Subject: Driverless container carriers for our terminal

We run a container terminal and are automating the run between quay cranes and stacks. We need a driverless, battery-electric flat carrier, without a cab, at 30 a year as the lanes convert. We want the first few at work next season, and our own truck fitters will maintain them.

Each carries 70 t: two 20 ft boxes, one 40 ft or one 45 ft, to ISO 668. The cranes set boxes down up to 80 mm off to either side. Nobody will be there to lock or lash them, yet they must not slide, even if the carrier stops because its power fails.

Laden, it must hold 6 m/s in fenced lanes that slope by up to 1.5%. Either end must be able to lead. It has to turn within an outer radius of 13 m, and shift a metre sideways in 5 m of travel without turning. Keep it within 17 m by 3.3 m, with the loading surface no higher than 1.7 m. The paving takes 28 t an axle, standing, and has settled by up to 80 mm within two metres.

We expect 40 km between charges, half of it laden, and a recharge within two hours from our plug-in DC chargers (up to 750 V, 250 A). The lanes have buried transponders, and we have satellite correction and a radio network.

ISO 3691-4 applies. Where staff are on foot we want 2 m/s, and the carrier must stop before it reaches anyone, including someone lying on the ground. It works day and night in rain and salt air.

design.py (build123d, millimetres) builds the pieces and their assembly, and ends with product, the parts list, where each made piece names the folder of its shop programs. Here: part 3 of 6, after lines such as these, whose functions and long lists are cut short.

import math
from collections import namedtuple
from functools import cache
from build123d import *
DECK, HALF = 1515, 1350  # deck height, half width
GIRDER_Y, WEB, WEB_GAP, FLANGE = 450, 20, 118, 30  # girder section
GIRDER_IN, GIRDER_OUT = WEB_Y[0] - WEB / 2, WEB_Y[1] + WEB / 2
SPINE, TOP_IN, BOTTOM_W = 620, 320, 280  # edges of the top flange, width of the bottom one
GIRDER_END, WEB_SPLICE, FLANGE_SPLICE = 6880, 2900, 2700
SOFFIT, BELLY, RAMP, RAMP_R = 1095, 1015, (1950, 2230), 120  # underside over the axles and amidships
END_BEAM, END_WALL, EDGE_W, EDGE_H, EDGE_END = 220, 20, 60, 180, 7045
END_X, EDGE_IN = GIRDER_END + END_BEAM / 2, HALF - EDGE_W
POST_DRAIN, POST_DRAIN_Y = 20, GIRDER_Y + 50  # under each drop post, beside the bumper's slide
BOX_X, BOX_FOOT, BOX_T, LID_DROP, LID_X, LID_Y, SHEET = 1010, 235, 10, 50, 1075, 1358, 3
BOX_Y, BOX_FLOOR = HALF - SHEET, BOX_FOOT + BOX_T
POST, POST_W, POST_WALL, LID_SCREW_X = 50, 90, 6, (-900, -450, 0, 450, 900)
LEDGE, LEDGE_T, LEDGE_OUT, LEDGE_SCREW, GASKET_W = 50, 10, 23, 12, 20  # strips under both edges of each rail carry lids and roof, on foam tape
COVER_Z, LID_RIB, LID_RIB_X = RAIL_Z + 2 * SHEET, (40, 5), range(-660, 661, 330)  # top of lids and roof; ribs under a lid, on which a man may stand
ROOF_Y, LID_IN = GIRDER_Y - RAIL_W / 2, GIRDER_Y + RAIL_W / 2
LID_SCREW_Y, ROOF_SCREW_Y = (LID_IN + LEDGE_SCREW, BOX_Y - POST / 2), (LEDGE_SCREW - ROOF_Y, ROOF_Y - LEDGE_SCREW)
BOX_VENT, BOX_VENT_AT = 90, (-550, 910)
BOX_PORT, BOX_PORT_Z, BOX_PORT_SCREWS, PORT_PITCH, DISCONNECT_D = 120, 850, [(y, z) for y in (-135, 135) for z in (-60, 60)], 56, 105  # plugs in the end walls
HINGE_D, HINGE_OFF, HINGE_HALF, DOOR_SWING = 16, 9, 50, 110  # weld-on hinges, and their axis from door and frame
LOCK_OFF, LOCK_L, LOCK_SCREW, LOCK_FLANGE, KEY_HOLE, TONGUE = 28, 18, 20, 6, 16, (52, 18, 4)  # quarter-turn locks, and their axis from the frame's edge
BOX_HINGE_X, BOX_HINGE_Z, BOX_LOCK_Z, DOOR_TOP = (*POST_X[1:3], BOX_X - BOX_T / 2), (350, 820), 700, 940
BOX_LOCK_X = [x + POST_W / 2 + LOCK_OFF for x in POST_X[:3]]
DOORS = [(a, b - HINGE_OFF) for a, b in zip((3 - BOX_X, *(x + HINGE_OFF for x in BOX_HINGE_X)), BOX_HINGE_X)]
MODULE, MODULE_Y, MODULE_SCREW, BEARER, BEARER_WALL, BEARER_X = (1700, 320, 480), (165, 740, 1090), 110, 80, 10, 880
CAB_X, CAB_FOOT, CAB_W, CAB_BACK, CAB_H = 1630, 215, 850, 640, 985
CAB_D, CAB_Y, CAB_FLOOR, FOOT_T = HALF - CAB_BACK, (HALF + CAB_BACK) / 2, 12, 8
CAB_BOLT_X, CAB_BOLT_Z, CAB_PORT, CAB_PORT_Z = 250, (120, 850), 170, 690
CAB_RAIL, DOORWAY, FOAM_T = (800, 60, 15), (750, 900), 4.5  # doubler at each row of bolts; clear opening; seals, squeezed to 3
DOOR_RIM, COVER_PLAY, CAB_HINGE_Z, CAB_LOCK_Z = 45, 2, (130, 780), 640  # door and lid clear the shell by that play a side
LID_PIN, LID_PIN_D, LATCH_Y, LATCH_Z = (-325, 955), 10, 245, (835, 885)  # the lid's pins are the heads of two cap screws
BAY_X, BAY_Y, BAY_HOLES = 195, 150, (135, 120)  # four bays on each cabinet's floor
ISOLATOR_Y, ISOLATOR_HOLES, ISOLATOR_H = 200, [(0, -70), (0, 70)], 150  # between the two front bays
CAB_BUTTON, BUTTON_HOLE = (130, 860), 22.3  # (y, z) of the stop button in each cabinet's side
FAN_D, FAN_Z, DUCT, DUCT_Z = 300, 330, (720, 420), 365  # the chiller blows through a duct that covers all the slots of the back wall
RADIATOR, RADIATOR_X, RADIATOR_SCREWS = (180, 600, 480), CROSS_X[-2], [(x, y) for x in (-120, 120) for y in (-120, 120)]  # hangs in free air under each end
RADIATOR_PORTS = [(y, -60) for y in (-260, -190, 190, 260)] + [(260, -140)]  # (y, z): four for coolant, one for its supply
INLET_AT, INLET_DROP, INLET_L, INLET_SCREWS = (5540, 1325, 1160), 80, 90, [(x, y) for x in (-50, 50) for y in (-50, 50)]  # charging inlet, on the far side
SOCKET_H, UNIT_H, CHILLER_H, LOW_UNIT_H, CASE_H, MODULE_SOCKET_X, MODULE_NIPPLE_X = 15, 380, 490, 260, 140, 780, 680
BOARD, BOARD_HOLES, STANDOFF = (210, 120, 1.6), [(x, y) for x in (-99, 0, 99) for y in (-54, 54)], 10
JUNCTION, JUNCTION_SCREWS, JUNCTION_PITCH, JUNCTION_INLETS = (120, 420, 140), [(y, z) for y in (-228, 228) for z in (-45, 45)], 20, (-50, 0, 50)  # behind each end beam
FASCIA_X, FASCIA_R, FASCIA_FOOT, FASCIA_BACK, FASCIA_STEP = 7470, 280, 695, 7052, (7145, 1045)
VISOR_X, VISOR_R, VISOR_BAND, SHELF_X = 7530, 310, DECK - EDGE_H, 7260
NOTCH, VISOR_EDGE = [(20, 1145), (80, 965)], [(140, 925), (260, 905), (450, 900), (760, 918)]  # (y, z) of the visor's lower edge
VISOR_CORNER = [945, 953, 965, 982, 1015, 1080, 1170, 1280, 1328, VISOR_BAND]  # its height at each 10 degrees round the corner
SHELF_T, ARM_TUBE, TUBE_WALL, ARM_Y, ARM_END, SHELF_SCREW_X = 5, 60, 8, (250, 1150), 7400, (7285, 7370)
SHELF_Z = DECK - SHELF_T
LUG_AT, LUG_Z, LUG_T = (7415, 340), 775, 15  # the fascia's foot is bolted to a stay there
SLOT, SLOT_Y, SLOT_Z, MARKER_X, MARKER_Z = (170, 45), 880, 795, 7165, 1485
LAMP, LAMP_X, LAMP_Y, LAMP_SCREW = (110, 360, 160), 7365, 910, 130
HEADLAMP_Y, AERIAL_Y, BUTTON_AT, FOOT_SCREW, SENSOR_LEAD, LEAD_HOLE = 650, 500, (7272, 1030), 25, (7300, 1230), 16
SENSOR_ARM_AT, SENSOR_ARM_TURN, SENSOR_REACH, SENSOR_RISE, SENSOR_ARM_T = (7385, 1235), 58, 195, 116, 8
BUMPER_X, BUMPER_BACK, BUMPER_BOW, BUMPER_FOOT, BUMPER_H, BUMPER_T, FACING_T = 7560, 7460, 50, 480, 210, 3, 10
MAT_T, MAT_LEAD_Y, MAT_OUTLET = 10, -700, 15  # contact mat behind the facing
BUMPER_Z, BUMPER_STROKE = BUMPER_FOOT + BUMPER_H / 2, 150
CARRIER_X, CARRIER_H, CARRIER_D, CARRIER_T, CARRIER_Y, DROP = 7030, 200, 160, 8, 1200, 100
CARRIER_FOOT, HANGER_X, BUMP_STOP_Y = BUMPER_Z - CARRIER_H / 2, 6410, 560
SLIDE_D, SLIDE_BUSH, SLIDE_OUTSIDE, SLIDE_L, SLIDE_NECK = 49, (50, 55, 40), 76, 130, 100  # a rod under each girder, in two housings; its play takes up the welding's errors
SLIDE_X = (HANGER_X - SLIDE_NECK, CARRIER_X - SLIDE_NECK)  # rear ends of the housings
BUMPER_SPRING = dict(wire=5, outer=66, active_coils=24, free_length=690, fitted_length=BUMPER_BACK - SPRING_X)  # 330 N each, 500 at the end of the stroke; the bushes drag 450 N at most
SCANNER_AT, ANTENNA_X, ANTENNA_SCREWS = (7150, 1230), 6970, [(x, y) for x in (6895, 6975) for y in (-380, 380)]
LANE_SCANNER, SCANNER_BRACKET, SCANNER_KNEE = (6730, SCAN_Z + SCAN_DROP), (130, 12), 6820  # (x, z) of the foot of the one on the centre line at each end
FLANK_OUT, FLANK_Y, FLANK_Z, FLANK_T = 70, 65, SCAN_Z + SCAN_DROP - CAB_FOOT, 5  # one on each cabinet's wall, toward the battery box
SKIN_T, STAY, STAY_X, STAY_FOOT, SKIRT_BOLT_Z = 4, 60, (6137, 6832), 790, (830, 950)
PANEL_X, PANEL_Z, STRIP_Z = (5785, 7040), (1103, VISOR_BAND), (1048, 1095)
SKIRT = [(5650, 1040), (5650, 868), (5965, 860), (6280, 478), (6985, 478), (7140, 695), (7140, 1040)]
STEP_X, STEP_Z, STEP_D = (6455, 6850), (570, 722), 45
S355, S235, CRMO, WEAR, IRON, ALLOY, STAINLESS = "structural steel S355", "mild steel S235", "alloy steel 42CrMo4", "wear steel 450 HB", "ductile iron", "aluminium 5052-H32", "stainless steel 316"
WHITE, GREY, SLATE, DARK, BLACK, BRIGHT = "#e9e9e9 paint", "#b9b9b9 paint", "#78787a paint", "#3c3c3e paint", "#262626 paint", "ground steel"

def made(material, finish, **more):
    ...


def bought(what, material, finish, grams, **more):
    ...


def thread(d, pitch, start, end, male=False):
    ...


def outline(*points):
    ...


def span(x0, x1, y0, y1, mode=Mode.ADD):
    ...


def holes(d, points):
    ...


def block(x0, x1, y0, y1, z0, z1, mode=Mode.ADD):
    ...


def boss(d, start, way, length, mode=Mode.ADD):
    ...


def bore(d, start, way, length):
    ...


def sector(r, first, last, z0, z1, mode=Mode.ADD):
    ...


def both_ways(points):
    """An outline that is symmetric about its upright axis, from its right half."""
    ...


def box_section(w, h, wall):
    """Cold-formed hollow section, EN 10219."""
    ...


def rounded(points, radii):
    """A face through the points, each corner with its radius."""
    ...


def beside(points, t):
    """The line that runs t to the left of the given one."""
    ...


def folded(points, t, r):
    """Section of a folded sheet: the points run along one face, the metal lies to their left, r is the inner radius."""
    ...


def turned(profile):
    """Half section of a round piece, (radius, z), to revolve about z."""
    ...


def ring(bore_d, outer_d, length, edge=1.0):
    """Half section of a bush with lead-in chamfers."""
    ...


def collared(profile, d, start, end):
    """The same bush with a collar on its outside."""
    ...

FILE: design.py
def lock_holes(x, z):
    holes(KEY_HOLE, [(x, z)])
    holes(5.5, [(x, z - LOCK_SCREW), (x, z + LOCK_SCREW)])


def box_door(k):
    span(*DOORS[k], BOX_FOOT, DOOR_TOP)
    lock_holes(BOX_LOCK_X[k], BOX_LOCK_Z)


@made(S235, WHITE)
def make_left_box_door():
    with BuildPart() as p:
        with BuildSketch(Plane.XZ):
            box_door(0)
        extrude(amount=SHEET)
    return p.part


@made(S235, WHITE)
def make_middle_box_door():
    with BuildPart() as p:
        with BuildSketch(Plane.XZ):
            box_door(1)
        extrude(amount=SHEET)
    return p.part


@made(S235, WHITE)
def make_right_box_door():
    with BuildPart() as p:
        with BuildSketch(Plane.XZ):
            box_door(2)
        extrude(amount=SHEET)
    return p.part


HINGE, HINGE_LUG = "weld-on lift-off hinge 16 x 100 with a stop at 110 degrees", (360 - DOOR_SWING) / 2


@bought(HINGE + ": pin half", "steel", WHITE, 110)
def make_hinge_pin():  # the frame lies toward +x
    with BuildPart() as p:
        boss(HINGE_D, (0, 0, 0), (0, 0, -1), HINGE_HALF)
        block(0, HINGE_OFF, -4, 4, -HINGE_HALF, 0)
        sector(HINGE_D / 2, 180, 180 + HINGE_LUG, 0, 6)
        revolve(turned([(0, 0), (5, 0), (5, 37), (3, 40), (0, 40)]))
    return p.part


@bought(HINGE + ": socket half", "steel", WHITE, 70)
def make_hinge_socket():  # the door lies toward +y
    with BuildPart() as p:
        boss(HINGE_D, (0, 0, 6), (0, 0, 1), HINGE_HALF - 6)
        block(0, HINGE_OFF - 1, 0, HINGE_OFF, 6, HINGE_HALF)
        sector(HINGE_D / 2, HINGE_LUG - 180, 2 * HINGE_LUG - 180, 0, 6)
        bore(10.1, (0, 0, 0), (0, 0, 1), 42)
    return p.part


LOCK, LOCK_FOOT = "quarter-turn door lock for an 8 mm square key, with detents and its tongue; the key is the door's grip", [(0, -LOCK_SCREW), (0, LOCK_SCREW)]


@bought(LOCK, "zinc", "zinc steel", 95, threads=[thread(5, 0.8, (x, y, 0), (x, y, LOCK_FLANGE)) for x, y in LOCK_FOOT])
def make_door_lock():  # on the door's inner face
    with BuildPart() as p:
        with BuildSketch():
            SlotCenterToCenter(2 * LOCK_SCREW, 16, rotation=90)
            holes(5, LOCK_FOOT)
        extrude(amount=LOCK_FLANGE)
        boss(26, (0, 0, 0), (0, 0, 1), LOCK_L)
        bore(14.1, (0, 0, 0), (0, 0, 1), LOCK_L)
        sector(10.5, 0, 150, 7.9, 13.1, Mode.SUBTRACT)  # the barrel's lug turns between these stops
    return p.part


def lock_barrel(length):
    """Drawn locked, with the tongue toward +x."""
    boss(14, (0, 0, 0.5), (0, 0, 1), length - 0.5)
    sector(10, 0, 60, 8, 13)
    block(-4, 4, -4, 4, 0, 7, Mode.SUBTRACT)


@bought(LOCK, "steel", "zinc steel", 60)
def make_cranked_tongue():  # reaches behind a cabinet's door frame
    (reach, width, t), catch, back = TONGUE, 2 * SHEET, LOCK_L + 0.2
    with BuildPart() as p:
        lock_barrel(back)
        with BuildSketch(Plane.XZ):
            add(folded([(-10, back), (16, back), (16, catch), (reach, catch)], t, 2))
        extrude(amount=width / 2, both=True)
        with BuildSketch(Plane.YZ.offset(LOCK_OFF - 6)) as ramps:  # they draw the door onto its seal
            for side in (-1, 1):
                outline(*[(side * width / 2, catch), (side * width / 2, catch + 2.5), (side * 2, catch)][::side])
        extrude(ramps.sketch, amount=reach, dir=(1, 0, 0), mode=Mode.SUBTRACT)
    return p.part


@bought(LOCK, "steel", "zinc steel", 90)
def make_straight_tongue():  # reaches behind a door post
    reach, width, t = TONGUE
    with BuildPart() as p:
        lock_barrel(POST)
        block(-10, reach, -width / 2, width / 2, POST, POST + t)
    return p.part


def lid(half, back, front):
    """A top at z = 0 with its two ends and its front folded down."""
    zone = 2 * SHEET
    ends = Plane.XZ.offset(-back) * folded([(half, -LID_DROP), (half, 0), (-half, 0), (-half, -LID_DROP)], SHEET, SHEET)
    extrude(ends, amount=front - zone - back, dir=(0, 1, 0))
    extrude(Plane.YZ * folded([(front, -LID_DROP), (front, 0), (back, 0)], SHEET, SHEET), amount=half - zone, both=True)


@made(S235, WHITE)
def make_box_lid():
    with BuildPart() as p:
        lid(LID_X, LID_IN + 1, LID_Y)
        for x, y in rows(LID_SCREW_X, LID_SCREW_Y):
            bore(6.6, (x, y, 0), (0, 0, -1), SHEET)
        bore(BOX_VENT, (*BOX_VENT_AT, 0), (0, 0, -1), SHEET)
    return p.part


@made(S235, WHITE)
def make_lid_rib():  # stitch-welded from ledge to header: 800 N bends the lid 3 mm
    with BuildPart() as p:
        with BuildSketch(Plane.YZ):
            span(LID_IN + LEDGE_OUT + 5, BOX_Y - POST - 5, -LID_RIB[0], 0)
        extrude(amount=LID_RIB[1] / 2, both=True)
    return p.part


def cover_seal(screw_rows):
    """Along both rows of screws, and across on the end walls."""
    low, high = screw_rows
    with BuildSketch() as s:
        span(-BOX_X, BOX_X, low - GASKET_W / 2, high + GASKET_W / 2)
        span(BOX_T - BOX_X, BOX_X - BOX_T, low + GASKET_W / 2, high - GASKET_W / 2, Mode.SUBTRACT)
        holes(6.6, rows(LID_SCREW_X, screw_rows))
    extrude(s.sketch, amount=-FOAM_T)


@bought("self-adhesive EPDM foam gasket, 4.5 thick, for a battery lid", "foam", "black rubber", 65)
def make_box_seal():
    with BuildPart() as p:
        cover_seal(LID_SCREW_Y)
    return p.part


@bought("self-adhesive EPDM foam gasket, 4.5 thick, for the battery roof", "foam", "black rubber", 60)
def make_roof_seal():
    with BuildPart() as p:
        cover_seal(ROOF_SCREW_Y)
    return p.part


@bought("snap-in pressure relief vent with membrane, for a 90 mm hole", "rubber EPDM", "black rubber", 45)
def make_box_vent():
    r = BOX_VENT / 2
    with BuildPart() as p:
        revolve(turned([*grommet(SHEET, r)[:-1], (0, SHEET + 3), (0, SHEET + 1), (r - 3.8, SHEET + 1)]))
    return p.part


@made(S235, WHITE)
def make_box_roof():  # between the rails
    half = BOX_X + 2 * SHEET
    with BuildPart() as p:
        with BuildSketch(Plane.XZ):
            add(folded([(half, -LID_DROP), (half, SHEET), (-half, SHEET), (-half, -LID_DROP)], SHEET, SHEET))
        extrude(amount=ROOF_Y - 1, both=True)
        for x, y in rows(LID_SCREW_X, ROOF_SCREW_Y):
            bore(6.6, (x, y, 0), (0, 0, 1), SHEET)
    return p.part


@bought("LiFePO4 battery module 102.4 V 460 Ah, 47 kWh, IP67, liquid-cooled, with BMS, fuse and thermistors", "steel, cells", "#4a5a6a paint", 350000)
def make_battery_module():
    length, width, height = MODULE
    with BuildPart() as p:
        with BuildSketch():
            Rectangle(2 * BEARER_X + 50, width)
            holes(11, [(x, y) for x in (-BEARER_X, BEARER_X) for y in (-MODULE_SCREW, MODULE_SCREW)])
        extrude(amount=10)
        with BuildSketch():
            RectangleRounded(length, width, 15)
        extrude(amount=height)
        for side in (-1, 1):
            boss(50, (side * MODULE_SOCKET_X, 0, height), (0, 0, 1), SOCKET_H)  # keyed socket: power and BMS
            boss(26, (side * MODULE_NIPPLE_X, 0, height), (0, 0, 1), SOCKET_H)  # coolant
    return p.part


def wall_plate(d, out):
    """A flange on an end wall with two plugs of that diameter on each side; x runs up the wall."""
    block(-80, 80, -150, 150, 0, 6)
    boss(BOX_PORT - 2, (0, 0, 0), (0, 0, -1), BOX_T)
    for y in (-PORT_PITCH / 2, PORT_PITCH / 2):
        boss(d, (0, y, -BOX_T - SOCKET_H), (0, 0, 1), BOX_T + out + 2 * SOCKET_H)
    for y, z in BOX_PORT_SCREWS:
        bore(6.6, (z, y, 0), (0, 0, 1), 6)


@bought("battery disconnect unit 750 V, IP67: BMS master, 630 A fuse, two contactors, interlocked plugs", "aluminium", "#d9772a paint", 7500)
def make_disconnect_unit():  # its plugs are dead as soon as one is pulled
    with BuildPart() as p:
        wall_plate(50, DISCONNECT_D)
        block(-75, 75, -120, 120, 0, DISCONNECT_D)
        boss(22, (0, 3 * PORT_PITCH / 2, 0), (0, 0, 1), DISCONNECT_D + SOCKET_H)  # 24 V, CAN and interlock
    return p.part


@bought("wall plate with two dry-break coolant couplings DN 10", "aluminium", "aluminium", 1400)
def make_coolant_coupling():
    with BuildPart() as p:
        wall_plate(26, 6)
    return p.part


@bought("open rubber grommet for a 170 mm hole in sheet, with brush seal", "rubber EPDM", "black rubber", 100)
def make_cabinet_grommet():
    with BuildPart() as p:
        revolve(turned(grommet(SHEET)))
    return p.part


@bought("open rubber grommet for a 16 mm hole in a 5 mm panel", "rubber EPDM", "black rubber", 2)
def make_lead_grommet():
    with BuildPart() as p:
        revolve(turned(grommet(SHELF_T, LEAD_HOLE / 2)))
    return p.part


@bought("open rubber grommet for a 16 mm hole in 8 mm plate", "rubber EPDM", "black rubber", 3)
def make_bumper_grommet():
    with BuildPart() as p:
        revolve(turned(grommet(BUMPER_BACK_T, LEAD_HOLE / 2)))
    return p.part


def grommet(wall, r=CAB_PORT / 2):
    return [(r - 3.8, -3), (r + 3, -3), (r + 3, 0), (r, 0), (r, wall), (r + 1.5, wall), (r - 1, wall + 3), (r - 3.8, wall + 3)]


@made(S235, DARK)
def make_inlet_bracket():
    with BuildPart() as p:
        with BuildSketch():
            add(rounded([(-90, INLET_DROP), (-90, -80), (90, -80), (90, INLET_DROP)], [0, 20, 20]))
            holes(92, [(0, 0)])
            holes(6, INLET_SCREWS)  # M6
        extrude(amount=-FOOT_T)
    return p.part

@bought("DC charging inlet 750 V 250 A with protective earth, pilot contact, plug lock and cap", "PA6", "black plastic", 2500)
def make_charging_inlet():
    with BuildPart() as p:
        with BuildSketch():
            RectangleRounded(130, 130, 15)
            holes(6.6, INLET_SCREWS)
        extrude(amount=6)
        boss(90, (0, 0, 0), (0, 0, -1), INLET_L)
        boss(100, (0, 0, 0), (0, 0, 1), 24)  # cap
    return p.part


# ======== Cabinets: the origin is the middle of the floor's underside, the door faces +y
CAB_SIDE = CAB_W / 2 - SHEET - COVER_PLAY
CAB_HINGE, CAB_LOCK_X = (-CAB_SIDE - HINGE_OFF, CAB_D / 2 - DOOR_RIM - HINGE_OFF), DOORWAY[0] / 2 - LOCK_OFF
CAB_BOLTS = [(x, z) for x in (-CAB_BOLT_X, CAB_BOLT_X) for z in CAB_BOLT_Z]
LATCH_HOOK_Z, LATCH_WIRE, CAB_FRONT = CAB_H - 29, 6, CAB_D / 2 - 2 * SHEET
CAB_NUTS, CLINCH_HOLE = [LID_PIN, *((LATCH_Y, z) for z in LATCH_Z)], 8.7


@made(S355, GREY)
def make_cabinet_bracket():
    edge, low = GIRDER_Y + BOTTOM_W / 2, CAB_FOOT + CAB_BOLT_Z[0] - 45
    with BuildPart() as p:
        with BuildSketch(Plane.YZ):
            outline((GIRDER_OUT, BELLY + FLANGE), (edge, BELLY + FLANGE), (edge, BELLY - 100), (CAB_BACK - 45, low), (CAB_BACK, low), (CAB_BACK, 1150), (GIRDER_OUT, 1280))
            holes(16, [(edge, BELLY + FLANGE)])  # clears the flange's edge
        extrude(amount=FLANGE / 2, both=True)
        for z in CAB_BOLT_Z:
            bore(12, (0, CAB_BACK, CAB_FOOT + z), (0, -1, 0), 22)  # M12
            bore(10.25, (0, CAB_BACK, CAB_FOOT + z), (0, -1, 0), 28)
    return p.part


def vents(y):
    """Slots, too narrow for a finger, through the sheet that lies from y forward."""
    with BuildSketch(Plane.XZ.offset(-y)) as s:
        with Locations((0, 370)), GridLocations(370, 24, 2, 16):
            SlotOverall(330, 11)
    extrude(s.sketch, amount=SHEET, dir=(0, 1, 0), mode=Mode.SUBTRACT)


def cabinet_shell():
    back = -CAB_D / 2
    extrude(folded([(-CAB_SIDE, CAB_FRONT), (-CAB_SIDE, back), (CAB_SIDE, back), (CAB_SIDE, CAB_FRONT)], SHEET, SHEET), amount=CAB_H - 2 * SHEET, dir=(0, 0, 1))
    bore(CAB_PORT, (0, back, CAB_PORT_Z), (0, 1, 0), SHEET)
    for x, z in CAB_BOLTS:
        bore(13.5, (x, back, z), (0, 1, 0), SHEET)
    for y, z in CAB_NUTS:
        bore(CLINCH_HOLE, (-CAB_SIDE, y, z), (1, 0, 0), 2 * CAB_SIDE)
    bore(BUTTON_HOLE, (-CAB_SIDE, *CAB_BUTTON), (1, 0, 0), SHEET)


@made(S235, GREY)
def make_cabinet_shell():
    with BuildPart() as p:
        cabinet_shell()
    return p.part


@made(S235, GREY)
def make_vented_shell():  # for the chiller and the power unit
    with BuildPart() as p:
        cabinet_shell()
        vents(-CAB_D / 2)
    return p.part


@made(S235, GREY)
def make_cabinet_rail():  # spreads the bolts' pull over the back wall
    with BuildPart() as p:
        with BuildSketch(Plane.XZ):
            Rectangle(*CAB_RAIL[:2])
            holes(13.5, [(-CAB_BOLT_X, 0), (CAB_BOLT_X, 0)])
        extrude(amount=-CAB_RAIL[2])
    return p.part


@made(S235, GREY)
def make_door_frame():
    side, (width, height) = CAB_SIDE - SHEET, DOORWAY
    with BuildPart() as p:
        with BuildSketch(Plane.XZ):
            add(rounded(both_ways([(width / 2, height), (width / 2, CAB_FLOOR), (side, CAB_FLOOR), (side, CAB_H - 2 * SHEET)]), [20, 0, 0, 0, 0, 0, 0, 20]))
        extrude(amount=SHEET)
    return p.part


@bought("self-adhesive EPDM foam tape 10 x 4.5, laid round the door", "foam", "black rubber", 25)
def make_door_seal():
    half, top = DOORWAY[0] / 2 + 15, DOORWAY[1] + 10
    with BuildPart() as p:
        with BuildSketch(Plane.XZ):
            span(-half - 10, half + 10, 1, top + 10)
            span(-half, half, 11, top, Mode.SUBTRACT)
        extrude(amount=FOAM_T)
    return p.part


@bought("self-adhesive EPDM foam tape 10 x 4.5, laid round the lid", "foam", "black rubber", 24)
def make_lid_seal():
    side, back, front = CAB_SIDE - 1, -CAB_D / 2, CAB_FRONT + 3
    with BuildPart() as p:
        with BuildSketch():
            span(-side, side, back, front)
            span(10 - side, side - 10, back + 10, front - 10, Mode.SUBTRACT)
        extrude(amount=-FOAM_T)
    return p.part


def bay_holes(wide=False):
    x = BAY_HOLES[0] + BAY_X * wide
    return [(a * x, b * BAY_HOLES[1]) for a in (-1, 1) for b in (-1, 1)]


@made(S235, GREY)
def make_cabinet_floor():
    with BuildPart() as p:
        with BuildSketch() as s:
            span(SHEET - CAB_SIDE, CAB_SIDE - SHEET, SHEET - CAB_D / 2, CAB_FRONT)
            chamfer(s.vertices(), 6)  # drains
            holes(10, [(a * BAY_X + x, b * BAY_Y + y) for a in (-1, 1) for b in (-1, 1) for x, y in bay_holes()])  # M10
            holes(10, [(x, ISOLATOR_Y + y) for x, y in ISOLATOR_HOLES])
        extrude(amount=CAB_FLOOR)
    return p.part


def cabinet_door():
    x, y = CAB_W / 2, CAB_D / 2
    extrude(folded([(x, y - DOOR_RIM), (x, y), (-x, y), (-x, y - DOOR_RIM)], SHEET, SHEET), amount=CAB_H - LID_DROP - 4, dir=(0, 0, 1))
    bore(KEY_HOLE, (CAB_LOCK_X, y, CAB_LOCK_Z), (0, -1, 0), SHEET)
    for z in (-LOCK_SCREW, LOCK_SCREW):
        bore(5.5, (CAB_LOCK_X, y, CAB_LOCK_Z + z), (0, -1, 0), SHEET)


@made(S235, WHITE)
def make_cabinet_door():
    with BuildPart() as p:
        cabinet_door()
    return p.part


@made(S235, WHITE)
def make_vented_door():
    with BuildPart() as p:
        cabinet_door()
        vents(CAB_D / 2 - SHEET)
    return p.part


@made(S235, WHITE)
def make_cabinet_lid():  # unlatched, it draws off its pins toward the door
    with BuildPart() as p:
        lid(CAB_W / 2, -CAB_D / 2, CAB_D / 2 + 6)
        with BuildSketch(Plane.YZ):
            with Locations((-CAB_D / 2, LID_PIN[1] - CAB_H + 0.5)):
                SlotCenterToCenter(CAB_D + 2 * LID_PIN[0], LID_PIN_D + 1)  # open to the rear; the seal lifts its lower edge against the pin
            with Locations((LATCH_Y, LATCH_HOOK_Z - CAB_H + 10 - LATCH_WIRE / math.sqrt(2))):
                RegularPolygon(10, 4)  # the latch's hook draws itself into the lower corner
        extrude(amount=CAB_W / 2, both=True, mode=Mode.SUBTRACT)
    return p.part


@bought("draw latch, stainless, 130 long", "stainless steel", "steel", 140)
def make_lid_latch():
    hook, lid_face = LATCH_HOOK_Z - LATCH_Z[0], COVER_PLAY + SHEET + 0.1
    with BuildPart() as p:
        block(0, 4, -14, 14, -15, 65)
        block(4, 16, -14, 14, 10, 40)  # lever
        block(0, 9, -8, 8, 60, 65)
        block(lid_face, 9, -8, 8, 60, hook + 4)
        boss(LATCH_WIRE, (9, 0, hook), (-1, 0, 0), 8.5)
        for z in LATCH_Z:
            bore(6.6, (0, 0, z - LATCH_Z[0]), (1, 0, 0), 4)
    return p.part


def unit(height, wide=False):
    """The foot plate and the case of a unit that fills one bay, or two."""
    length = 2 * (BAY_HOLES[0] + BAY_X * wide)
    block(-length / 2 - 15, length / 2 + 15, -BAY_HOLES[1] - 15, BAY_HOLES[1] + 15, 0, FOOT_T)
    block(22 - length / 2, length / 2 - 22, -BAY_HOLES[1] - 10, BAY_HOLES[1] + 10, FOOT_T, height)
    for x, y in bay_holes(wide):
        bore(11, (x, y, 0), (0, 0, 1), FOOT_T)


def rows(xs, ys=(0,)):
    return [(x, y) for y in ys for x in xs]


SOCKETS = {  # keyed sockets and hose ports: diameter, height of the face that they stand on, places
    "Power unit": (38, UNIT_H, rows((20, 70, 120, 170), (-90, -40))), "Accumulator": (34, 80, rows((95,), (-105, 105))),
    "Valve block": (34, LOW_UNIT_H, rows(range(-88, 89, 44), range(-100, 101, 50))), "Chiller": (34, CHILLER_H, rows(range(-250, 251, 100), (70,))),
    "Distribution unit": (40, UNIT_H, rows(range(-240, 241, 80), (-40, 40))), "Inverter": (46, UNIT_H, rows((-81, -27, 27, 81), (90, 30))),
    "Converter": (26, LOW_UNIT_H, rows(range(-80, 81, 40), (-20, 40, 100))), "Buffer battery": (26, LOW_UNIT_H, rows((-60, 60))),
    "Navigation computer": (22, CASE_H, rows(range(-100, 101, 40))), "Radio": (22, CASE_H, rows(range(-80, 81, 40))),
    "Safety controller": (22, CASE_H, rows(range(-80, 81, 40), range(-100, 101, 50))), "Battery isolator": (18, ISOLATOR_H, rows((-23, 0, 23), (-42, -18)))}


def sockets(name):
    d, height, places = SOCKETS[name]
    for x, y in places:
        boss(d, (x, y, height), (0, 0, 1), SOCKET_H)


@bought("variable-speed hydraulic power unit 614 V 22 kW, 16 MPa, 70 l/min, IP65, CAN, with pressure sensor, water-cooled oil cooler, 50 l tank, filter and relief valve", "steel", "#35506e paint", 225000)
def make_power_unit():  # it runs only while the accumulator needs filling
    with BuildPart() as p:
        unit(UNIT_H, True)
        boss(220, (-190, 0, UNIT_H), (0, 0, 1), 300)  # pump motor
        boss(80, (250, 60, UNIT_H), (0, 0, 1), 160)  # return filter
        sockets("Power unit")
    return p.part


LIMITER_Y, LIMITER_T, LIMITER_SCREWS = BAY_HOLES[1] + 10, 38, [(x, z) for x in (-45, 45) for z in (75, 125)]


@bought("valve block 24 V, IP65: four proportional steering valves 1.2 A, two proportional brake valves 1 A with pressure sensors on CAN, two monitored shut-off valves, "
        "and a hand pump that frees the brakes for towing", "steel", "blackened steel", 72000,
        threads=[thread(8, 1.25, (x, LIMITER_Y, z), (x, LIMITER_Y - 16, z)) for x, z in LIMITER_SCREWS])
def make_valve_block():
    with BuildPart() as p:
        unit(LOW_UNIT_H)
        for y in range(-75, 76, 50):
            boss(40, (-160, y, LOW_UNIT_H - 50), (1, 0, 0), 320)  # solenoids
        for x, z in LIMITER_SCREWS:
            bore(8, (x, LIMITER_Y, z), (0, -1, 0), 16)
        sockets("Valve block")
    return p.part


@bought("deceleration-sensing brake valve, two circuits, either way, set to 1.5 m/s2, subplate mounted; it needs no current", "steel", "zinc steel", 2700)
def make_brake_limiter():  # the shut-off valves drain the brakes through it, so that no stop lets a container slide; at rest it drains them fully
    with BuildPart() as p:
        block(-60, 60, LIMITER_Y, LIMITER_Y + LIMITER_T, 60, 140)
        for x, z in LIMITER_SCREWS:
            bore(9, (x, LIMITER_Y, z), (0, 1, 0), LIMITER_T)
    return p.part


@bought("bladder accumulator 20 l, 21 MPa, on its safety block", "steel", "#a02820 paint", 62000)
def make_accumulator():
    with BuildPart() as p:
        unit(80)
        revolve(turned([(0, 80), (40, 80), (40, 110), (110, 170), (110, 700), (40, 770), (15, 770), (15, 800), (0, 800)]))
        sockets("Accumulator")
    return p.part


@bought("high-voltage distribution unit 750 V 630 A, 1,100 A peak, IP65, CAN: two monitored main contactors, two charge contactors, charge controller, precharge, fuses, "
        "service disconnect, insulation monitor, and a fused tap ahead of the main contactors", "steel", "#d9772a paint", 62000)
def make_distribution_unit():
    with BuildPart() as p:
        unit(UNIT_H, True)
        sockets("Distribution unit")
    return p.part


@bought("traction inverter 614 V, 250 A rated, 480 A peak, IP67, liquid-cooled, with safe torque off", "aluminium", "aluminium", 32000)
def make_inverter():
    with BuildPart() as p:
        unit(UNIT_H)
        sockets("Inverter")
    return p.part


@bought("DC/DC converter 614 V to 24 V, 3 kW, IP65, with enable input and output fuses", "aluminium", "aluminium", 14000)
def make_converter():
    with BuildPart() as p:
        unit(LOW_UNIT_H)
        sockets("Converter")
    return p.part


@bought("buffer battery 24 V 60 Ah, AGM, with its fuse, in a tray", "lead, PP", "black plastic", 42000)
def make_buffer_battery():
    with BuildPart() as p:
        unit(LOW_UNIT_H)
        sockets("Buffer battery")
    return p.part


@bought("two-pole battery isolator 24 V 250 A, IP65, with lockable handle, auxiliary contact and low-voltage cut-off at 23 V", "PA6", "red plastic", 1500)
def make_battery_isolator():
    with BuildPart() as p:
        with BuildSketch():
            RectangleRounded(76, 170, 8)
            holes(11, ISOLATOR_HOLES)
        extrude(amount=FOOT_T)
        block(-36, 36, -55, 55, FOOT_T, ISOLATOR_H)
        boss(50, (0, 25, ISOLATOR_H), (0, 0, 1), 10)
        block(-7, 7, 0, 50, ISOLATOR_H, ISOLATOR_H + 32)  # handle
        sockets("Battery isolator")
    return p.part


@bought("navigation computer 24 V 120 W with inertial unit and Ethernet switch", "aluminium", "black anodised aluminium", 9000)
def make_navigation_computer():
    with BuildPart() as p:
        unit(CASE_H)
        sockets("Navigation computer")
    return p.part


@bought("battery chiller 614 V 2.5 kW, 7 kW cooling, IP65, with condenser, fan of 0.4 m3/s and pump", "aluminium", "grey paint", 80000)
def make_chiller():  # it draws through the door's slots and blows out through the back wall's, at 3.5 m/s in each
    fan = FAN_Z - CAB_FLOOR
    with BuildPart() as p:
        unit(CHILLER_H, True)
        bore(FAN_D, (0, -BAY_HOLES[1] - 10, fan), (0, 1, 0), 30)
        boss(110, (0, -BAY_HOLES[1] - 5, fan), (0, 1, 0), 30)
        sockets("Chiller")
    return p.part


DUCT_FACE = -BAY_Y - BAY_HOLES[1] - 10 - SHEET


@made(S235, GREY)
def make_chiller_duct():  # a tray with welded corners; it keeps the hot air out of the cabinet
    (x, y), low, zone = (size / 2 for size in DUCT), SHEET - CAB_D / 2 - DUCT_FACE, 2 * SHEET
    with BuildPart() as p:
        for plane, half, long in ((Plane.XZ, x, y), (Plane.YZ, y, x)):
            with BuildSketch(plane):
                add(folded([(half, low), (half, 0), (-half, 0), (-half, low)], SHEET, SHEET))
            extrude(amount=long - zone, both=True)
        bore(FAN_D, (0, DUCT_Z - FAN_Z, 0), (0, 0, -1), SHEET)
    return p.part


@bought("self-adhesive EPDM foam tape 10 x 4.5, laid round the fan", "foam", "black rubber", 8)
def make_duct_seal():
    with BuildPart() as p:
        with BuildSketch():
            Circle(FAN_D / 2 + 12)
            Circle(FAN_D / 2 + 2, mode=Mode.SUBTRACT)
        extrude(amount=FOAM_T)
    return p.part


@bought("coolant radiator 15 kW at 25 K over the air, 24 V 550 W, IP67, with guarded fan of 0.9 m3/s, pump, thermostat and expansion tank", "aluminium", BLACK, 32000)
def make_radiator():  # one an end: 9 kW from its motor and inverter, and on one of them 4 from the oil
    depth, width, height = RADIATOR
    with BuildPart() as p:
        with BuildSketch():
            RectangleRounded(depth + 100, width, 10)
            holes(11, RADIATOR_SCREWS)
        extrude(amount=-FOOT_T)
        block(-depth / 2, depth / 2, -width / 2, width / 2, -height, 0)
        bore(400, (depth / 2, 0, -260), (-1, 0, 0), 40)  # fan
        boss(130, (depth / 2 - 5, 0, -260), (-1, 0, 0), 40)
        block(-depth / 2, 8 - depth / 2, 30 - width / 2, width / 2 - 30, 20 - height, -30, Mode.SUBTRACT)  # core
        for y, z in RADIATOR_PORTS:
            boss(34, (depth / 2, y, z), (1, 0, 0), SOCKET_H)
    return p.part


@bought("safety controller 24 V, two channels, PL e, IP65, with monitored outputs, a 16 A safety relay, and speed and steering monitors", "steel", "yellow plastic", 4000)
def make_safety_controller():
    with BuildPart() as p:
        unit(CASE_H)
        sockets("Safety controller")
    return p.part


@bought("fleet radio modem and radio stop receiver 24 V, IP65, with two aerial sockets", "aluminium", "aluminium", 3500)
def make_radio():
    with BuildPart() as p:
        unit(CASE_H)
        sockets("Radio")
    return p.part


@made(S235, "zinc steel")
def make_board_tray():
    with BuildPart() as p:
        with BuildSketch():
            RectangleRounded(2 * BAY_HOLES[0] + 36, 2 * BAY_HOLES[1] + 36, 10)
            holes(11, bay_holes())
            holes(3, BOARD_HOLES)  # M3
        extrude(amount=FOOT_T)
    return p.part


@bought("male-female hexagon standoff M3 x 10 + 6, brass", "brass", "brass", 2, threads=[thread(3, 0.5, (0, 0, 0), (0, 0, -6), True), thread(3, 0.5, (0, 0, STANDOFF), (0, 0, STANDOFF - 6))])
def make_standoff():
    with BuildPart() as p:
        with BuildSketch():
            RegularPolygon(2.75, 6, major_radius=False)
        extrude(amount=STANDOFF)
        boss(3, (0, 0, 0), (0, 0, -1), 6)
        bore(3, (0, 0, STANDOFF), (0, 0, -1), 6)
    return p.part


@made("FR4", "green")
def make_control_board():  # meters the steering and brake valves
    with BuildPart() as p:
        with BuildSketch():
            Rectangle(*BOARD[:2])
            holes(3.2, BOARD_HOLES)
        extrude(amount=BOARD[2])
    return p.part


# ======== Fascia, lamps and sensors
def nose(x, y):
    return [(FASCIA_BACK, -y), (x, -y), (x, y), (FASCIA_BACK, y)]


def marker_hole():
    bore(10, (MARKER_X, -HALF, MARKER_Z), (0, 1, 0), 2 * HALF)


@made(S235, WHITE)
def make_fascia():
    with BuildPart() as p:
        with BuildSketch(Plane.XY.offset(FASCIA_FOOT)):
            add(folded(nose(FASCIA_X, HALF - SHEET), SHEET, FASCIA_R - SHEET))
        extrude(amount=SHELF_Z - FASCIA_FOOT)
        block(FASCIA_BACK, FASCIA_STEP[0], -HALF, HALF, FASCIA_FOOT, FASCIA_STEP[1], Mode.SUBTRACT)  # the skirt comes up to here
        with BuildSketch(Plane.YZ.offset(FASCIA_X)):
            with Locations((-SLOT_Y, SLOT_Z), (SLOT_Y, SLOT_Z)):
                SlotOverall(*SLOT)
        extrude(amount=-SHEET, mode=Mode.SUBTRACT)
        marker_hole()
    return p.part


@made(S235, DARK)
def make_visor():
    low, flat = min(z for _, z in VISOR_EDGE) - 30, HALF - VISOR_R
    with BuildPart() as p:
        with BuildSketch(Plane.XY.offset(low)):
            add(folded(nose(VISOR_X, HALF), SHEET, VISOR_R - SHEET))
        extrude(amount=SHELF_Z - low)
        with BuildSketch(Plane.YZ.offset(VISOR_X)):  # the two lobes and the notch between them
            with BuildLine():
                Polyline((0, NOTCH[0][1]), *NOTCH)
                Spline(NOTCH[1], *VISOR_EDGE, (flat, VISOR_CORNER[0]))
                Polyline((flat, VISOR_CORNER[0]), (flat, low - 10), (0, low - 10))
                mirror(about=Plane.YZ)
            make_face()
        extrude(amount=-2 * SHEET, mode=Mode.SUBTRACT)
        for side in (-1, 1):  # the edge sweeps up round each corner, square to the sheet
            cuts = []
            for k, z in enumerate(VISOR_CORNER):
                way = Vector(math.cos(math.radians(10 * k)), side * math.sin(math.radians(10 * k)))
                a, b = (Vector(VISOR_X - VISOR_R, side * flat) + way * r for r in (VISOR_R - 10, VISOR_R + 10))
                cuts.append(Wire.make_polygon([a + (0, 0, low - 10), b + (0, 0, low - 10), b + (0, 0, z), a + (0, 0, z)]))
            add(Solid.make_loft(cuts), mode=Mode.SUBTRACT)
        block(FASCIA_BACK, VISOR_X - VISOR_R, -HALF, HALF, low, VISOR_BAND, Mode.SUBTRACT)
        marker_hole()
    return p.part


@made(S235, DARK)
def make_notch_cheek():
    with BuildPart() as p:
        with BuildSketch(Plane.XZ):
            span(0, VISOR_X - SHEET - FASCIA_X, 0, math.dist(*NOTCH))
        extrude(amount=SHEET / 2, both=True)
    return p.part


def shelf_screws():
    """Where lamp cluster, headlamp and aerial are screwed on from below."""
    return [(LAMP_X, LAMP_Y + y) for y in (-LAMP_SCREW, LAMP_SCREW)] + [(LAMP_X + x, y) for y in (HEADLAMP_Y, AERIAL_Y) for x in (-FOOT_SCREW, FOOT_SCREW)]


SENSOR_ARM = Location((*SENSOR_ARM_AT, DECK), (0, 0, SENSOR_ARM_TURN))
SENSOR_ARM_SCREWS = [(-38, -FOOT_SCREW), (-38, FOOT_SCREW)]


@made(S235, WHITE)
def make_fascia_shelf():
    def paired(points):
        return [(x, side * y) for x, y in points for side in (-1, 1)]

    inner = [(FASCIA_BACK, EDGE_IN + 3), (GIRDER_END + END_BEAM + 3, EDGE_IN + 3), (GIRDER_END + END_BEAM + 3, 1100), (SHELF_X, 1000)]
    with BuildPart() as p:
        with BuildSketch():
            add(rounded([*nose(VISOR_X, HALF), *inner, *((x, -y) for x, y in inner[::-1])], [0, VISOR_R, VISOR_R]))
            holes(9, paired([(x, y) for x in SHELF_SCREW_X for y in ARM_Y]))
            holes(6.6, paired(shelf_screws()))
            holes(6.6, paired([tuple((SENSOR_ARM * Pos(x, y)).position)[:2] for x, y in SENSOR_ARM_SCREWS]))
            holes(LEAD_HOLE, paired([(LAMP_X, y) for y in (LAMP_Y, HEADLAMP_Y, AERIAL_Y)] + [SENSOR_LEAD]))  # leads
            holes(BUTTON_HOLE, paired([BUTTON_AT]))
        extrude(amount=SHELF_T)
    return p.part


@made(S235, DARK)
def make_fascia_arm():
    start = GIRDER_END + END_BEAM
    with BuildPart() as p:
        with BuildSketch(Plane.YZ):
            box_section(ARM_TUBE, ARM_TUBE, TUBE_WALL)
        extrude(amount=ARM_END - start)
        for x in SHELF_SCREW_X:
            bore(8, (x - start, 0, ARM_TUBE / 2), (0, 0, -1), TUBE_WALL)  # M8
    return p.part


@made(S235, DARK)
def make_fascia_stay():  # from the drop post, past the bumper's spring
    (x, y), root = LUG_AT, GIRDER_END + DROP
    with BuildPart() as p:
        with BuildSketch():
            add(rounded([(x + 25, y - 30), (x + 25, y + 30), (root, GIRDER_Y + 50), (root, GIRDER_Y - 50)], [15, 15]))
            holes(12, [LUG_AT])
        extrude(amount=LUG_T)
    return p.part


@made(S235, WHITE)
def make_fascia_lug():
    with BuildPart() as p:
        with BuildSketch():
            span(-25, FASCIA_X - SHEET - LUG_AT[0], -40, 40)
            holes(10, [(0, 0)])  # M10
        extrude(amount=LUG_T)
    return p.part


def foot_threads(points):
    return [thread(6, 1, (x, y, 0), (x, y, 12)) for x, y in points]


def foot_holes(points):
    for x, y in points:
        bore(6, (x, y, 0), (0, 0, 1), 12)


LAMP_UNIT, LAMP_FOOT, SMALL_FOOT = "LED lamp cluster 24 V 12 W: indicator, stop and reversing lamp", [(0, -LAMP_SCREW), (0, LAMP_SCREW)], [(-FOOT_SCREW, 0), (FOOT_SCREW, 0)]
LENS_H, LENS_Z, LENS_T = 130, 22, 12


@bought(LAMP_UNIT, "ABS", "#1c1c1c plastic", 1500, threads=foot_threads(LAMP_FOOT))
def make_lamp_housing():
    with BuildPart() as p:
        Box(*LAMP[:2], LAMP[2] + 10, align=(Align.CENTER, Align.CENTER, Align.MIN))
        fillet(p.edges().filter_by(Axis.X).group_by(Axis.Z)[-1], 12)
        block(LAMP[0] / 2 - LENS_T + 4, LAMP[0], -145, 145, LENS_Z, LENS_Z + LENS_H, Mode.SUBTRACT)
        foot_holes(LAMP_FOOT)
    return p.part


def lens(width):
    block(0, LENS_T, -width / 2, width / 2, 0, LENS_H)


@bought(LAMP_UNIT, "PC", "#f08a3c plastic", 90)
def make_amber_lens():
    with BuildPart() as p:
        lens(90)
    return p.part


@bought(LAMP_UNIT, "PC", "#d23a3a plastic", 110)
def make_red_lens():
    with BuildPart() as p:
        lens(110)
    return p.part


@bought(LAMP_UNIT, "PC", "#f4f0f4 plastic", 90)
def make_white_lens():
    with BuildPart() as p:
        lens(90)
    return p.part


HEADLAMP = "LED headlamp 24 V 25 W"


@bought(HEADLAMP, "aluminium", "#1c1c1c paint", 900, threads=foot_threads(SMALL_FOOT))
def make_headlamp():
    with BuildPart() as p:
        block(-35, 35, -30, 30, 0, 25)
        with BuildSketch(Plane.YZ.offset(-45)):
            with Locations((0, 85)):
                RectangleRounded(120, 125, 18)
        extrude(amount=80)
        foot_holes(SMALL_FOOT)
    return p.part


@bought(HEADLAMP, "PC", "#f4f4f4 plastic", 60)
def make_headlamp_lens():
    with BuildPart() as p:
        with BuildSketch(Plane.YZ.offset(35)):
            with Locations((0, 85)):
                RectangleRounded(85, 100, 12)
        extrude(amount=6)
    return p.part


def radome():
    revolve(turned([(0, 0), (55, 0), (55, 10), (38, 20), (38, 80), (65, 90), (65, 112), (45, 135), (0, 142)]))
    foot_holes(SMALL_FOOT)


@bought("satellite aerial with built-in receiver, 24 V 3 W, on a pedestal", "ASA", "#eeeeee plastic", 700, threads=foot_threads(SMALL_FOOT))
def make_aerial():
    with BuildPart() as p:
        radome()
    return p.part


@bought("wideband radio aerial for fleet link and radio stop, 50 ohm, N socket, on a pedestal", "ASA", "#eeeeee plastic", 600, threads=foot_threads(SMALL_FOOT))
def make_radio_aerial():
    with BuildPart() as p:
        radome()
    return p.part


@made(S235, "#6a6a70 paint")
def make_sensor_arm():
    with BuildPart() as p:
        with BuildSketch(Plane.XZ):
            add(folded([(-60, 0), (0, 0), (SENSOR_REACH - 50, SENSOR_RISE), (SENSOR_REACH + 45, SENSOR_RISE)], SENSOR_ARM_T, SENSOR_ARM_T))
        extrude(amount=45, both=True)
        for x, y in SENSOR_ARM_SCREWS:
            bore(6.6, (x, y, 0), (0, 0, 1), SENSOR_ARM_T)
        for y in (-FOOT_SCREW, FOOT_SCREW):
            bore(6.6, (SENSOR_REACH, y, SENSOR_RISE), (0, 0, 1), SENSOR_ARM_T)
    return p.part


@bought("hemispherical lidar 24 V 7 W, Ethernet", "aluminium", "#3a3a44 plastic", 270, threads=foot_threads(SMALL_FOOT))
def make_corner_lidar():
    with BuildPart() as p:
        with BuildSketch():
            RectangleRounded(70, 70, 8)
        extrude(amount=28)
        revolve(turned([(0, 28), (27, 28), (24, 42), (14, 53), (0, 56)]))
        foot_holes(SMALL_FOOT)
    return p.part


@bought("obstacle radar 24 V 4 W, bonded behind a window", "PBT", "#5a5a5a plastic", 350)
def make_radar():
    with BuildPart() as p:
        with BuildSketch(Plane.YZ):
            RectangleRounded(SLOT[0] + 40, SLOT[1] + 36, 10)
        extrude(amount=-35)
    return p.part


@bought("LED side marker 24 V 1 W, adhesive backed", "PC", "#f4f4f4 plastic", 30)
def make_side_marker():
    with BuildPart() as p:
        with BuildSketch(Plane.XZ):
            SlotOverall(100, 26)
        extrude(amount=-10)
    return p.part


BUTTON = "emergency stop button 22 mm, 40 mm head, twist release, 2 NC"


@bought(BUTTON, "PA6", "red plastic", 56, threads=[thread(22, 1.5, (0, 0, -0.5), (0, 0, -13), True)])
def make_stop_button():
    with BuildPart() as p:
        revolve(turned([(0, -47), (10, -47), (10, -13), (11, -13), (11, 0), (14.75, 0), (14.75, 11), (9, 11), (9, 20), (20, 20), (20, 30), (12, 39), (0, 39)]))
    return p.part


@bought("fixing ring M22 x 1.5 for the stop button", "PA6", "grey plastic", 4, threads=[thread(22, 1.5, (0, 0, 0), (0, 0, 6))])
def make_button_ring():
    with BuildPart() as p:
        revolve(turned(ring(22, 29, 6, 0.4)))
    return p.part


# ======== Side covers
@made(S235, DARK)
def make_cover_stay():
    with BuildPart() as p:
        with BuildSketch():
            box_section(STAY, STAY, TUBE_WALL)
        extrude(amount=VISOR_BAND - STAY_FOOT)
        for z in SKIRT_BOLT_Z:
            bore(8, (0, STAY / 2, z - STAY_FOOT), (0, -1, 0), TUBE_WALL)  # M8
    return p.part


@made(S235, WHITE)
def make_side_panel():
    with BuildPart() as p:
        with BuildSketch(Plane.XZ):
            span(0, PANEL_X[1] - PANEL_X[0], 0, PANEL_Z[1] - PANEL_Z[0])
        extrude(amount=SKIN_T / 2, both=True)
    return p.part


@made(S235, WHITE)
def make_side_strip():
    with BuildPart() as p:
        with BuildSketch(Plane.XZ):
            span(30, PANEL_X[1] - PANEL_X[0] - 30, 0, STRIP_Z[1] - STRIP_Z[0])
        extrude(amount=SKIN_T / 2, both=True)
    return p.part


@made(S235, WHITE)
def make_skirt():
    with BuildPart() as p:
        with BuildSketch(Plane.XZ):
            add(rounded(SKIRT, [5, 10, 30, 30, 30, 30, 5]))
            span(*STEP_X, *STEP_Z, Mode.SUBTRACT)  # foothold
            holes(9, [(x, z) for x in STAY_X for z in SKIRT_BOLT_Z])
        extrude(amount=SKIN_T / 2, both=True)
    return p.part


@made(S235, GREY)
def make_foothold():
    half, high = (STEP_X[1] - STEP_X[0]) / 2 + SKIN_T, STEP_Z[1] - STEP_Z[0] + SKIN_T
    with BuildPart() as p:
        with BuildSketch(Plane.XZ):
            add(folded([(half, high), (half, 0), (-half, 0), (-half, high)], SKIN_T, SKIN_T))
        extrude(amount=STEP_D / 2, both=True)
    return p.part


# ======== Bumper and its slides; the bumper's origin is the middle of its back
BUMPER_BACK_T, BUMPER_R = 8, 15000
BOW = [(BUMPER_X - BUMPER_BACK - FACING_T - MAT_T + BUMPER_BOW * (y == 0), y) for y in (-HALF, 0, HALF)]  # outside of the steel skin
FACING_H, MAT_LEAD_X = BUMPER_H - 24, BOW[1][0] - BUMPER_BOW * abs(MAT_LEAD_Y) / HALF
SWITCH_Y, SWITCH_SCREW = GIRDER_Y - 68, 12
SLIDE_HOUSING_PROFILE = collared(ring(SLIDE_BUSH[1], SLIDE_OUTSIDE, SLIDE_L), SLIDE_OUTSIDE + 10, SLIDE_NECK, SLIDE_L - 10)


@made(S355, BLACK)
def make_bumper_back():
    with BuildPart() as p:
        with BuildSketch(Plane.YZ):
            Rectangle(2 * HALF, BUMPER_H)
            holes(LEAD_HOLE, [(MAT_LEAD_Y, 0)])
        extrude(amount=BUMPER_BACK_T)
    return p.part


@made(S235, BLACK)
def make_bumper_flange():
    inside = beside(BOW, BUMPER_T)
    with BuildPart() as p:
        with BuildSketch():
            add(rounded([inside[1], inside[2], (BUMPER_BACK_T, inside[2][1]), (BUMPER_BACK_T, inside[0][1]), inside[0]], [BUMPER_R + 50]))
        extrude(amount=BUMPER_T)
    return p.part


@made(S235, BLACK)
def make_bumper_end():
    with BuildPart() as p:
        with BuildSketch(Plane.XZ):
            span(BUMPER_BACK_T, BOW[0][0] - BUMPER_T, BUMPER_T - BUMPER_H / 2, BUMPER_H / 2 - BUMPER_T)
        extrude(amount=BUMPER_T / 2, both=True)
    return p.part


@made(S235, BLACK)
def make_bumper_skin():
    with BuildPart() as p:
        with BuildSketch():
            add(folded(BOW, BUMPER_T, BUMPER_R))
        extrude(amount=BUMPER_H / 2, both=True)
        bore(LEAD_HOLE, (MAT_LEAD_X, MAT_LEAD_Y, 0), (-HALF, BUMPER_BOW, 0), BUMPER_T)
    return p.part


@bought("pressure-sensitive safety mat 2700 x 186 x 10, ISO 13856-3, 24 V, two channels, trips at 150 N", "rubber NBR", "black rubber", 5000)
def make_bumper_mat():
    with BuildPart() as p:
        with BuildSketch():
            add(folded(BOW[::-1], MAT_T, BUMPER_R + BUMPER_T))
        extrude(amount=FACING_H / 2, both=True)
        boss(12, (MAT_LEAD_X - MAT_OUTLET, MAT_LEAD_Y, 0), (1, 0, 0), MAT_OUTLET + 2)  # its lead's outlet
    return p.part


@made("rubber EPDM", "#f0b81e rubber")
def make_bumper_facing():
    with BuildPart() as p:
        with BuildSketch():
            add(folded(beside(BOW[::-1], MAT_T), FACING_T, BUMPER_R + BUMPER_T + MAT_T))
        extrude(amount=FACING_H / 2, both=True)
    return p.part


@made("stainless steel 304", BRIGHT)
def make_slide_rod():  # bright bar, polished
    with BuildPart() as p:
        with BuildSketch():
            Circle(SLIDE_D / 2)
        extrude(amount=BUMPER_BACK - SLIDE_X[0])
        bore(16, (0, 0, 0), (0, 0, 1), 26)  # M16
        bore(14, (0, 0, 0), (0, 0, 1), 34)
    return p.part


@made(S355, DARK)
def make_slide_housing():
    with BuildPart() as p:
        revolve(turned(SLIDE_HOUSING_PROFILE))
    return p.part


@bought("wrapped composite bush 50 x 55 x 40, PTFE-lined", "bronze", "bronze", 125)
def make_slide_bush():
    with BuildPart() as p:
        revolve(turned(ring(SLIDE_BUSH[0], SLIDE_BUSH[1] + 0.09, SLIDE_BUSH[2], 0.6)))
    return p.part


@made(S235, "zinc steel")
def make_slide_collar():  # stops the rod and works the switch
    with BuildPart() as p:
        with BuildSketch():
            Circle(80)
            holes(17.5, [(0, 0)])
        extrude(amount=10)
    return p.part


@made("spring steel", "blackened steel")
def make_bumper_spring():
    with BuildPart() as p:
        with BuildSketch():
            Circle(BUMPER_SPRING["outer"] / 2)
            Circle(BUMPER_SPRING["outer"] / 2 - BUMPER_SPRING["wire"], mode=Mode.SUBTRACT)
        extrude(amount=BUMPER_SPRING["fitted_length"])
    return p.part


SWITCH, SWITCH_FOOT = "safety limit switch with sprung plunger, 2 contacts, 24 V", [(-SWITCH_SCREW, 0), (SWITCH_SCREW, 0)]
SWITCH_L, SWITCH_TRAVEL = SLIDE_NECK - WEB, [-1, 4]  # the collar holds it 4 in


@bought(SWITCH, "zinc", "#c8a020 paint", 240, threads=foot_threads(SWITCH_FOOT))
def make_bumper_switch():
    with BuildPart() as p:
        block(-20, 20, -18, 18, 0, SWITCH_L - 12)
        bore(10.1, (0, 0, SWITCH_L - 40), (0, 0, 1), 40)
        bore(14.1, (0, 0, SWITCH_L - 40 + SWITCH_TRAVEL[0]), (0, 0, 1), 3 + SWITCH_TRAVEL[1] - SWITCH_TRAVEL[0])
        foot_holes(SWITCH_FOOT)
    return p.part


@bought(SWITCH, "stainless steel", "steel", 20)
def make_switch_plunger():
    with BuildPart() as p:
        boss(10, (0, 0, SWITCH_L - 40), (0, 0, 1), 40)
        boss(14, (0, 0, SWITCH_L - 40), (0, 0, 1), 3)
    return p.part


@made(S355, DARK)
def make_bumper_carrier():
    h = CARRIER_H / 2
    with BuildPart() as p:
        with BuildSketch(Plane.XZ):
            add(folded([(-CARRIER_D, -h), (0, -h), (0, h), (-CARRIER_D, h)], CARRIER_T, 20))
        extrude(amount=CARRIER_Y, both=True)
        for side in (-1, 1):
            bore(SLIDE_OUTSIDE + 1, (0, side * GIRDER_Y, 0), (-1, 0, 0), CARRIER_T)
            bore(POST_DRAIN, (GIRDER_END + DROP / 2 - CARRIER_X, side * POST_DRAIN_Y, h), (0, 0, -1), CARRIER_T)
        for x, y in ANTENNA_SCREWS:
            bore(8, (x - CARRIER_X, y, -h), (0, 0, 1), CARRIER_T)  # M8
    return p.part


@made(S355, DARK)
def make_slide_hanger():
    low = BUMPER_Z - 65
    with BuildPart() as p:
        with BuildSketch(Plane.YZ):
            add(rounded([(GIRDER_Y - 100, low), (GIRDER_Y + 70, low), (GIRDER_Y + 130, SOFFIT), (GIRDER_Y - 130, SOFFIT)], [20, 40]))
            holes(SLIDE_OUTSIDE + 1, [(GIRDER_Y, BUMPER_Z)])
            holes(6.6, [(SWITCH_Y, BUMPER_Z + z) for z, _ in SWITCH_FOOT])
        extrude(amount=-WEB)
    return p.part


@made(S355, DARK)
def make_bumper_stop():
    with BuildPart() as p:
        with BuildSketch(Plane.YZ):
            box_section(ARM_TUBE, ARM_TUBE, TUBE_WALL)
        extrude(amount=BUMPER_BACK - BUMPER_STROKE - CARRIER_X)
    return p.part

@made(S355, DARK)
def make_drop_post():
    with BuildPart() as p:
        with BuildSketch():
            box_section(DROP, DROP + 50, 8)
        extrude(amount=DECK - END_BEAM - CARRIER_FOOT - CARRIER_H)
    return p.part


@made(S235, DARK)
def make_scanner_shelf():
    x, y = SCANNER_AT
    with BuildPart() as p:
        with BuildSketch():
            add(rounded([(CARRIER_X - 130 - x, 1060 - y), (CARRIER_X - 10 - x, 1060 - y), (75, -70), (75, 85), (-85, 85), (CARRIER_X - 130 - x, CARRIER_Y - y)], [8] * 6))
            holes(6.6, SMALL_FOOT)
        extrude(amount=CARRIER_T)
    return p.part


@made(S235, DARK)
def make_scanner_bracket():  # from the top of the bumper carrier down behind the ground antenna
    (x, z), (width, t), root = LANE_SCANNER, SCANNER_BRACKET, CARRIER_FOOT + CARRIER_H
    with BuildPart() as p:
        with BuildSketch(Plane.XZ):
            add(folded([(x - 70, z), (SCANNER_KNEE, z), (SCANNER_KNEE, root), (CARRIER_X - 70, root)], t, 20))
        extrude(amount=width / 2, both=True)
        for y, _ in SMALL_FOOT:
            bore(6.6, (x, y, z), (0, 0, 1), t)
    return p.part


@made(S235, DARK)
def make_flank_bracket():  # the cabinet's wall lies at x = 0
    with BuildPart() as p:
        with BuildSketch(Plane.XZ):
            add(folded([(0, 100), (0, 0), (FLANK_OUT + 60, 0)], FLANK_T, FLANK_T))
        extrude(amount=60, both=True)
        for y, _ in SMALL_FOOT:
            bore(6.6, (FLANK_OUT, y, 0), (0, 0, 1), FLANK_T)
    return p.part


@bought("outdoor safety laser scanner 24 V 10 W, 275 degrees, 4 m protective and 40 m warning field", "aluminium", "#55555a paint", 1200, threads=foot_threads(SMALL_FOOT))
def make_scanner():
    with BuildPart() as p:
        with BuildSketch():
            RectangleRounded(112, 112, 25)
        extrude(amount=85)
        revolve(turned([(0, 85), (42, 85), (52, 135), (54, 135), (54, 152), (0, 152)]))
        foot_holes(SMALL_FOOT)
    return p.part


@bought("transponder antenna 24 V 15 W, CAN", "GRP", "#55555a plastic", 9000)
def make_ground_antenna():
    with BuildPart() as p:
        with BuildSketch():
            RectangleRounded(280, 900, 20)
            holes(9, [(x - ANTENNA_X, y) for x, y in ANTENNA_SCREWS])
        extrude(amount=-42)
    return p.part


@bought("junction box 24 V 20 A, IP67, with fused lamp outputs, safe inputs and Ethernet switch", "aluminium", "grey paint", 4500)
def make_junction_box():
    depth, width, height = JUNCTION
    with BuildPart() as p:
        block(-6, 0, -width / 2 - 32, width / 2 + 32, -height / 2, height / 2)
        block(-depth, 0, -width / 2, width / 2, -height / 2, height / 2)
        for k in range(-10, 11):
            boss(16, (-depth / 2, k * JUNCTION_PITCH, -height / 2), (0, 0, -1), SOCKET_H)
        for y in JUNCTION_INLETS:
            boss(22, (-depth, y, 0), (-1, 0, 0), SOCKET_H)
        for y, z in JUNCTION_SCREWS:
            bore(9, (0, y, z), (-1, 0, 0), 6)
    return p.part


# ======== Standard fasteners. Every screw in a tapped hole is set with thread locker, and with sealant where its hole opens into oil.
THREAD_HEAD = {6: (10, 4), 8: (13, 5.3), 10: (16, 6.4), 12: (18, 7.5), 16: (24, 10), 20: (30, 12.5), 24: (36, 15)}  # across flats, head height
NUT_HEIGHT = {6: (5.2, 7), 16: (14.8, 19.6), 24: (21.5, 27)}  # hexagon; overall, with a nylon insert
WASHER = {24: (25, 44, 4)}  # bore, outside, thickness; 300 HV


def hexagon_bolt(d, length):
    with BuildPart() as p:
        with BuildSketch():
            RegularPolygon(THREAD_HEAD[d][0] / 2, 6, major_radius=False)
        extrude(amount=THREAD_HEAD[d][1])
        boss(d, (0, 0, 0), (0, 0, -1), length)
    return p.part


def button_screw(d, length):
    head, high = {3: (5.7, 1.65), 5: (9.5, 2.75), 6: (10.5, 3.3), 8: (14, 4.4)}[d]
    with BuildPart() as p:
        revolve(turned([(0, -length), (d / 2, -length), (d / 2, 0), (head / 2, 0), (head / 2, 0.2 * high), (0.24 * head, high), (0, high)]))
    return p.part
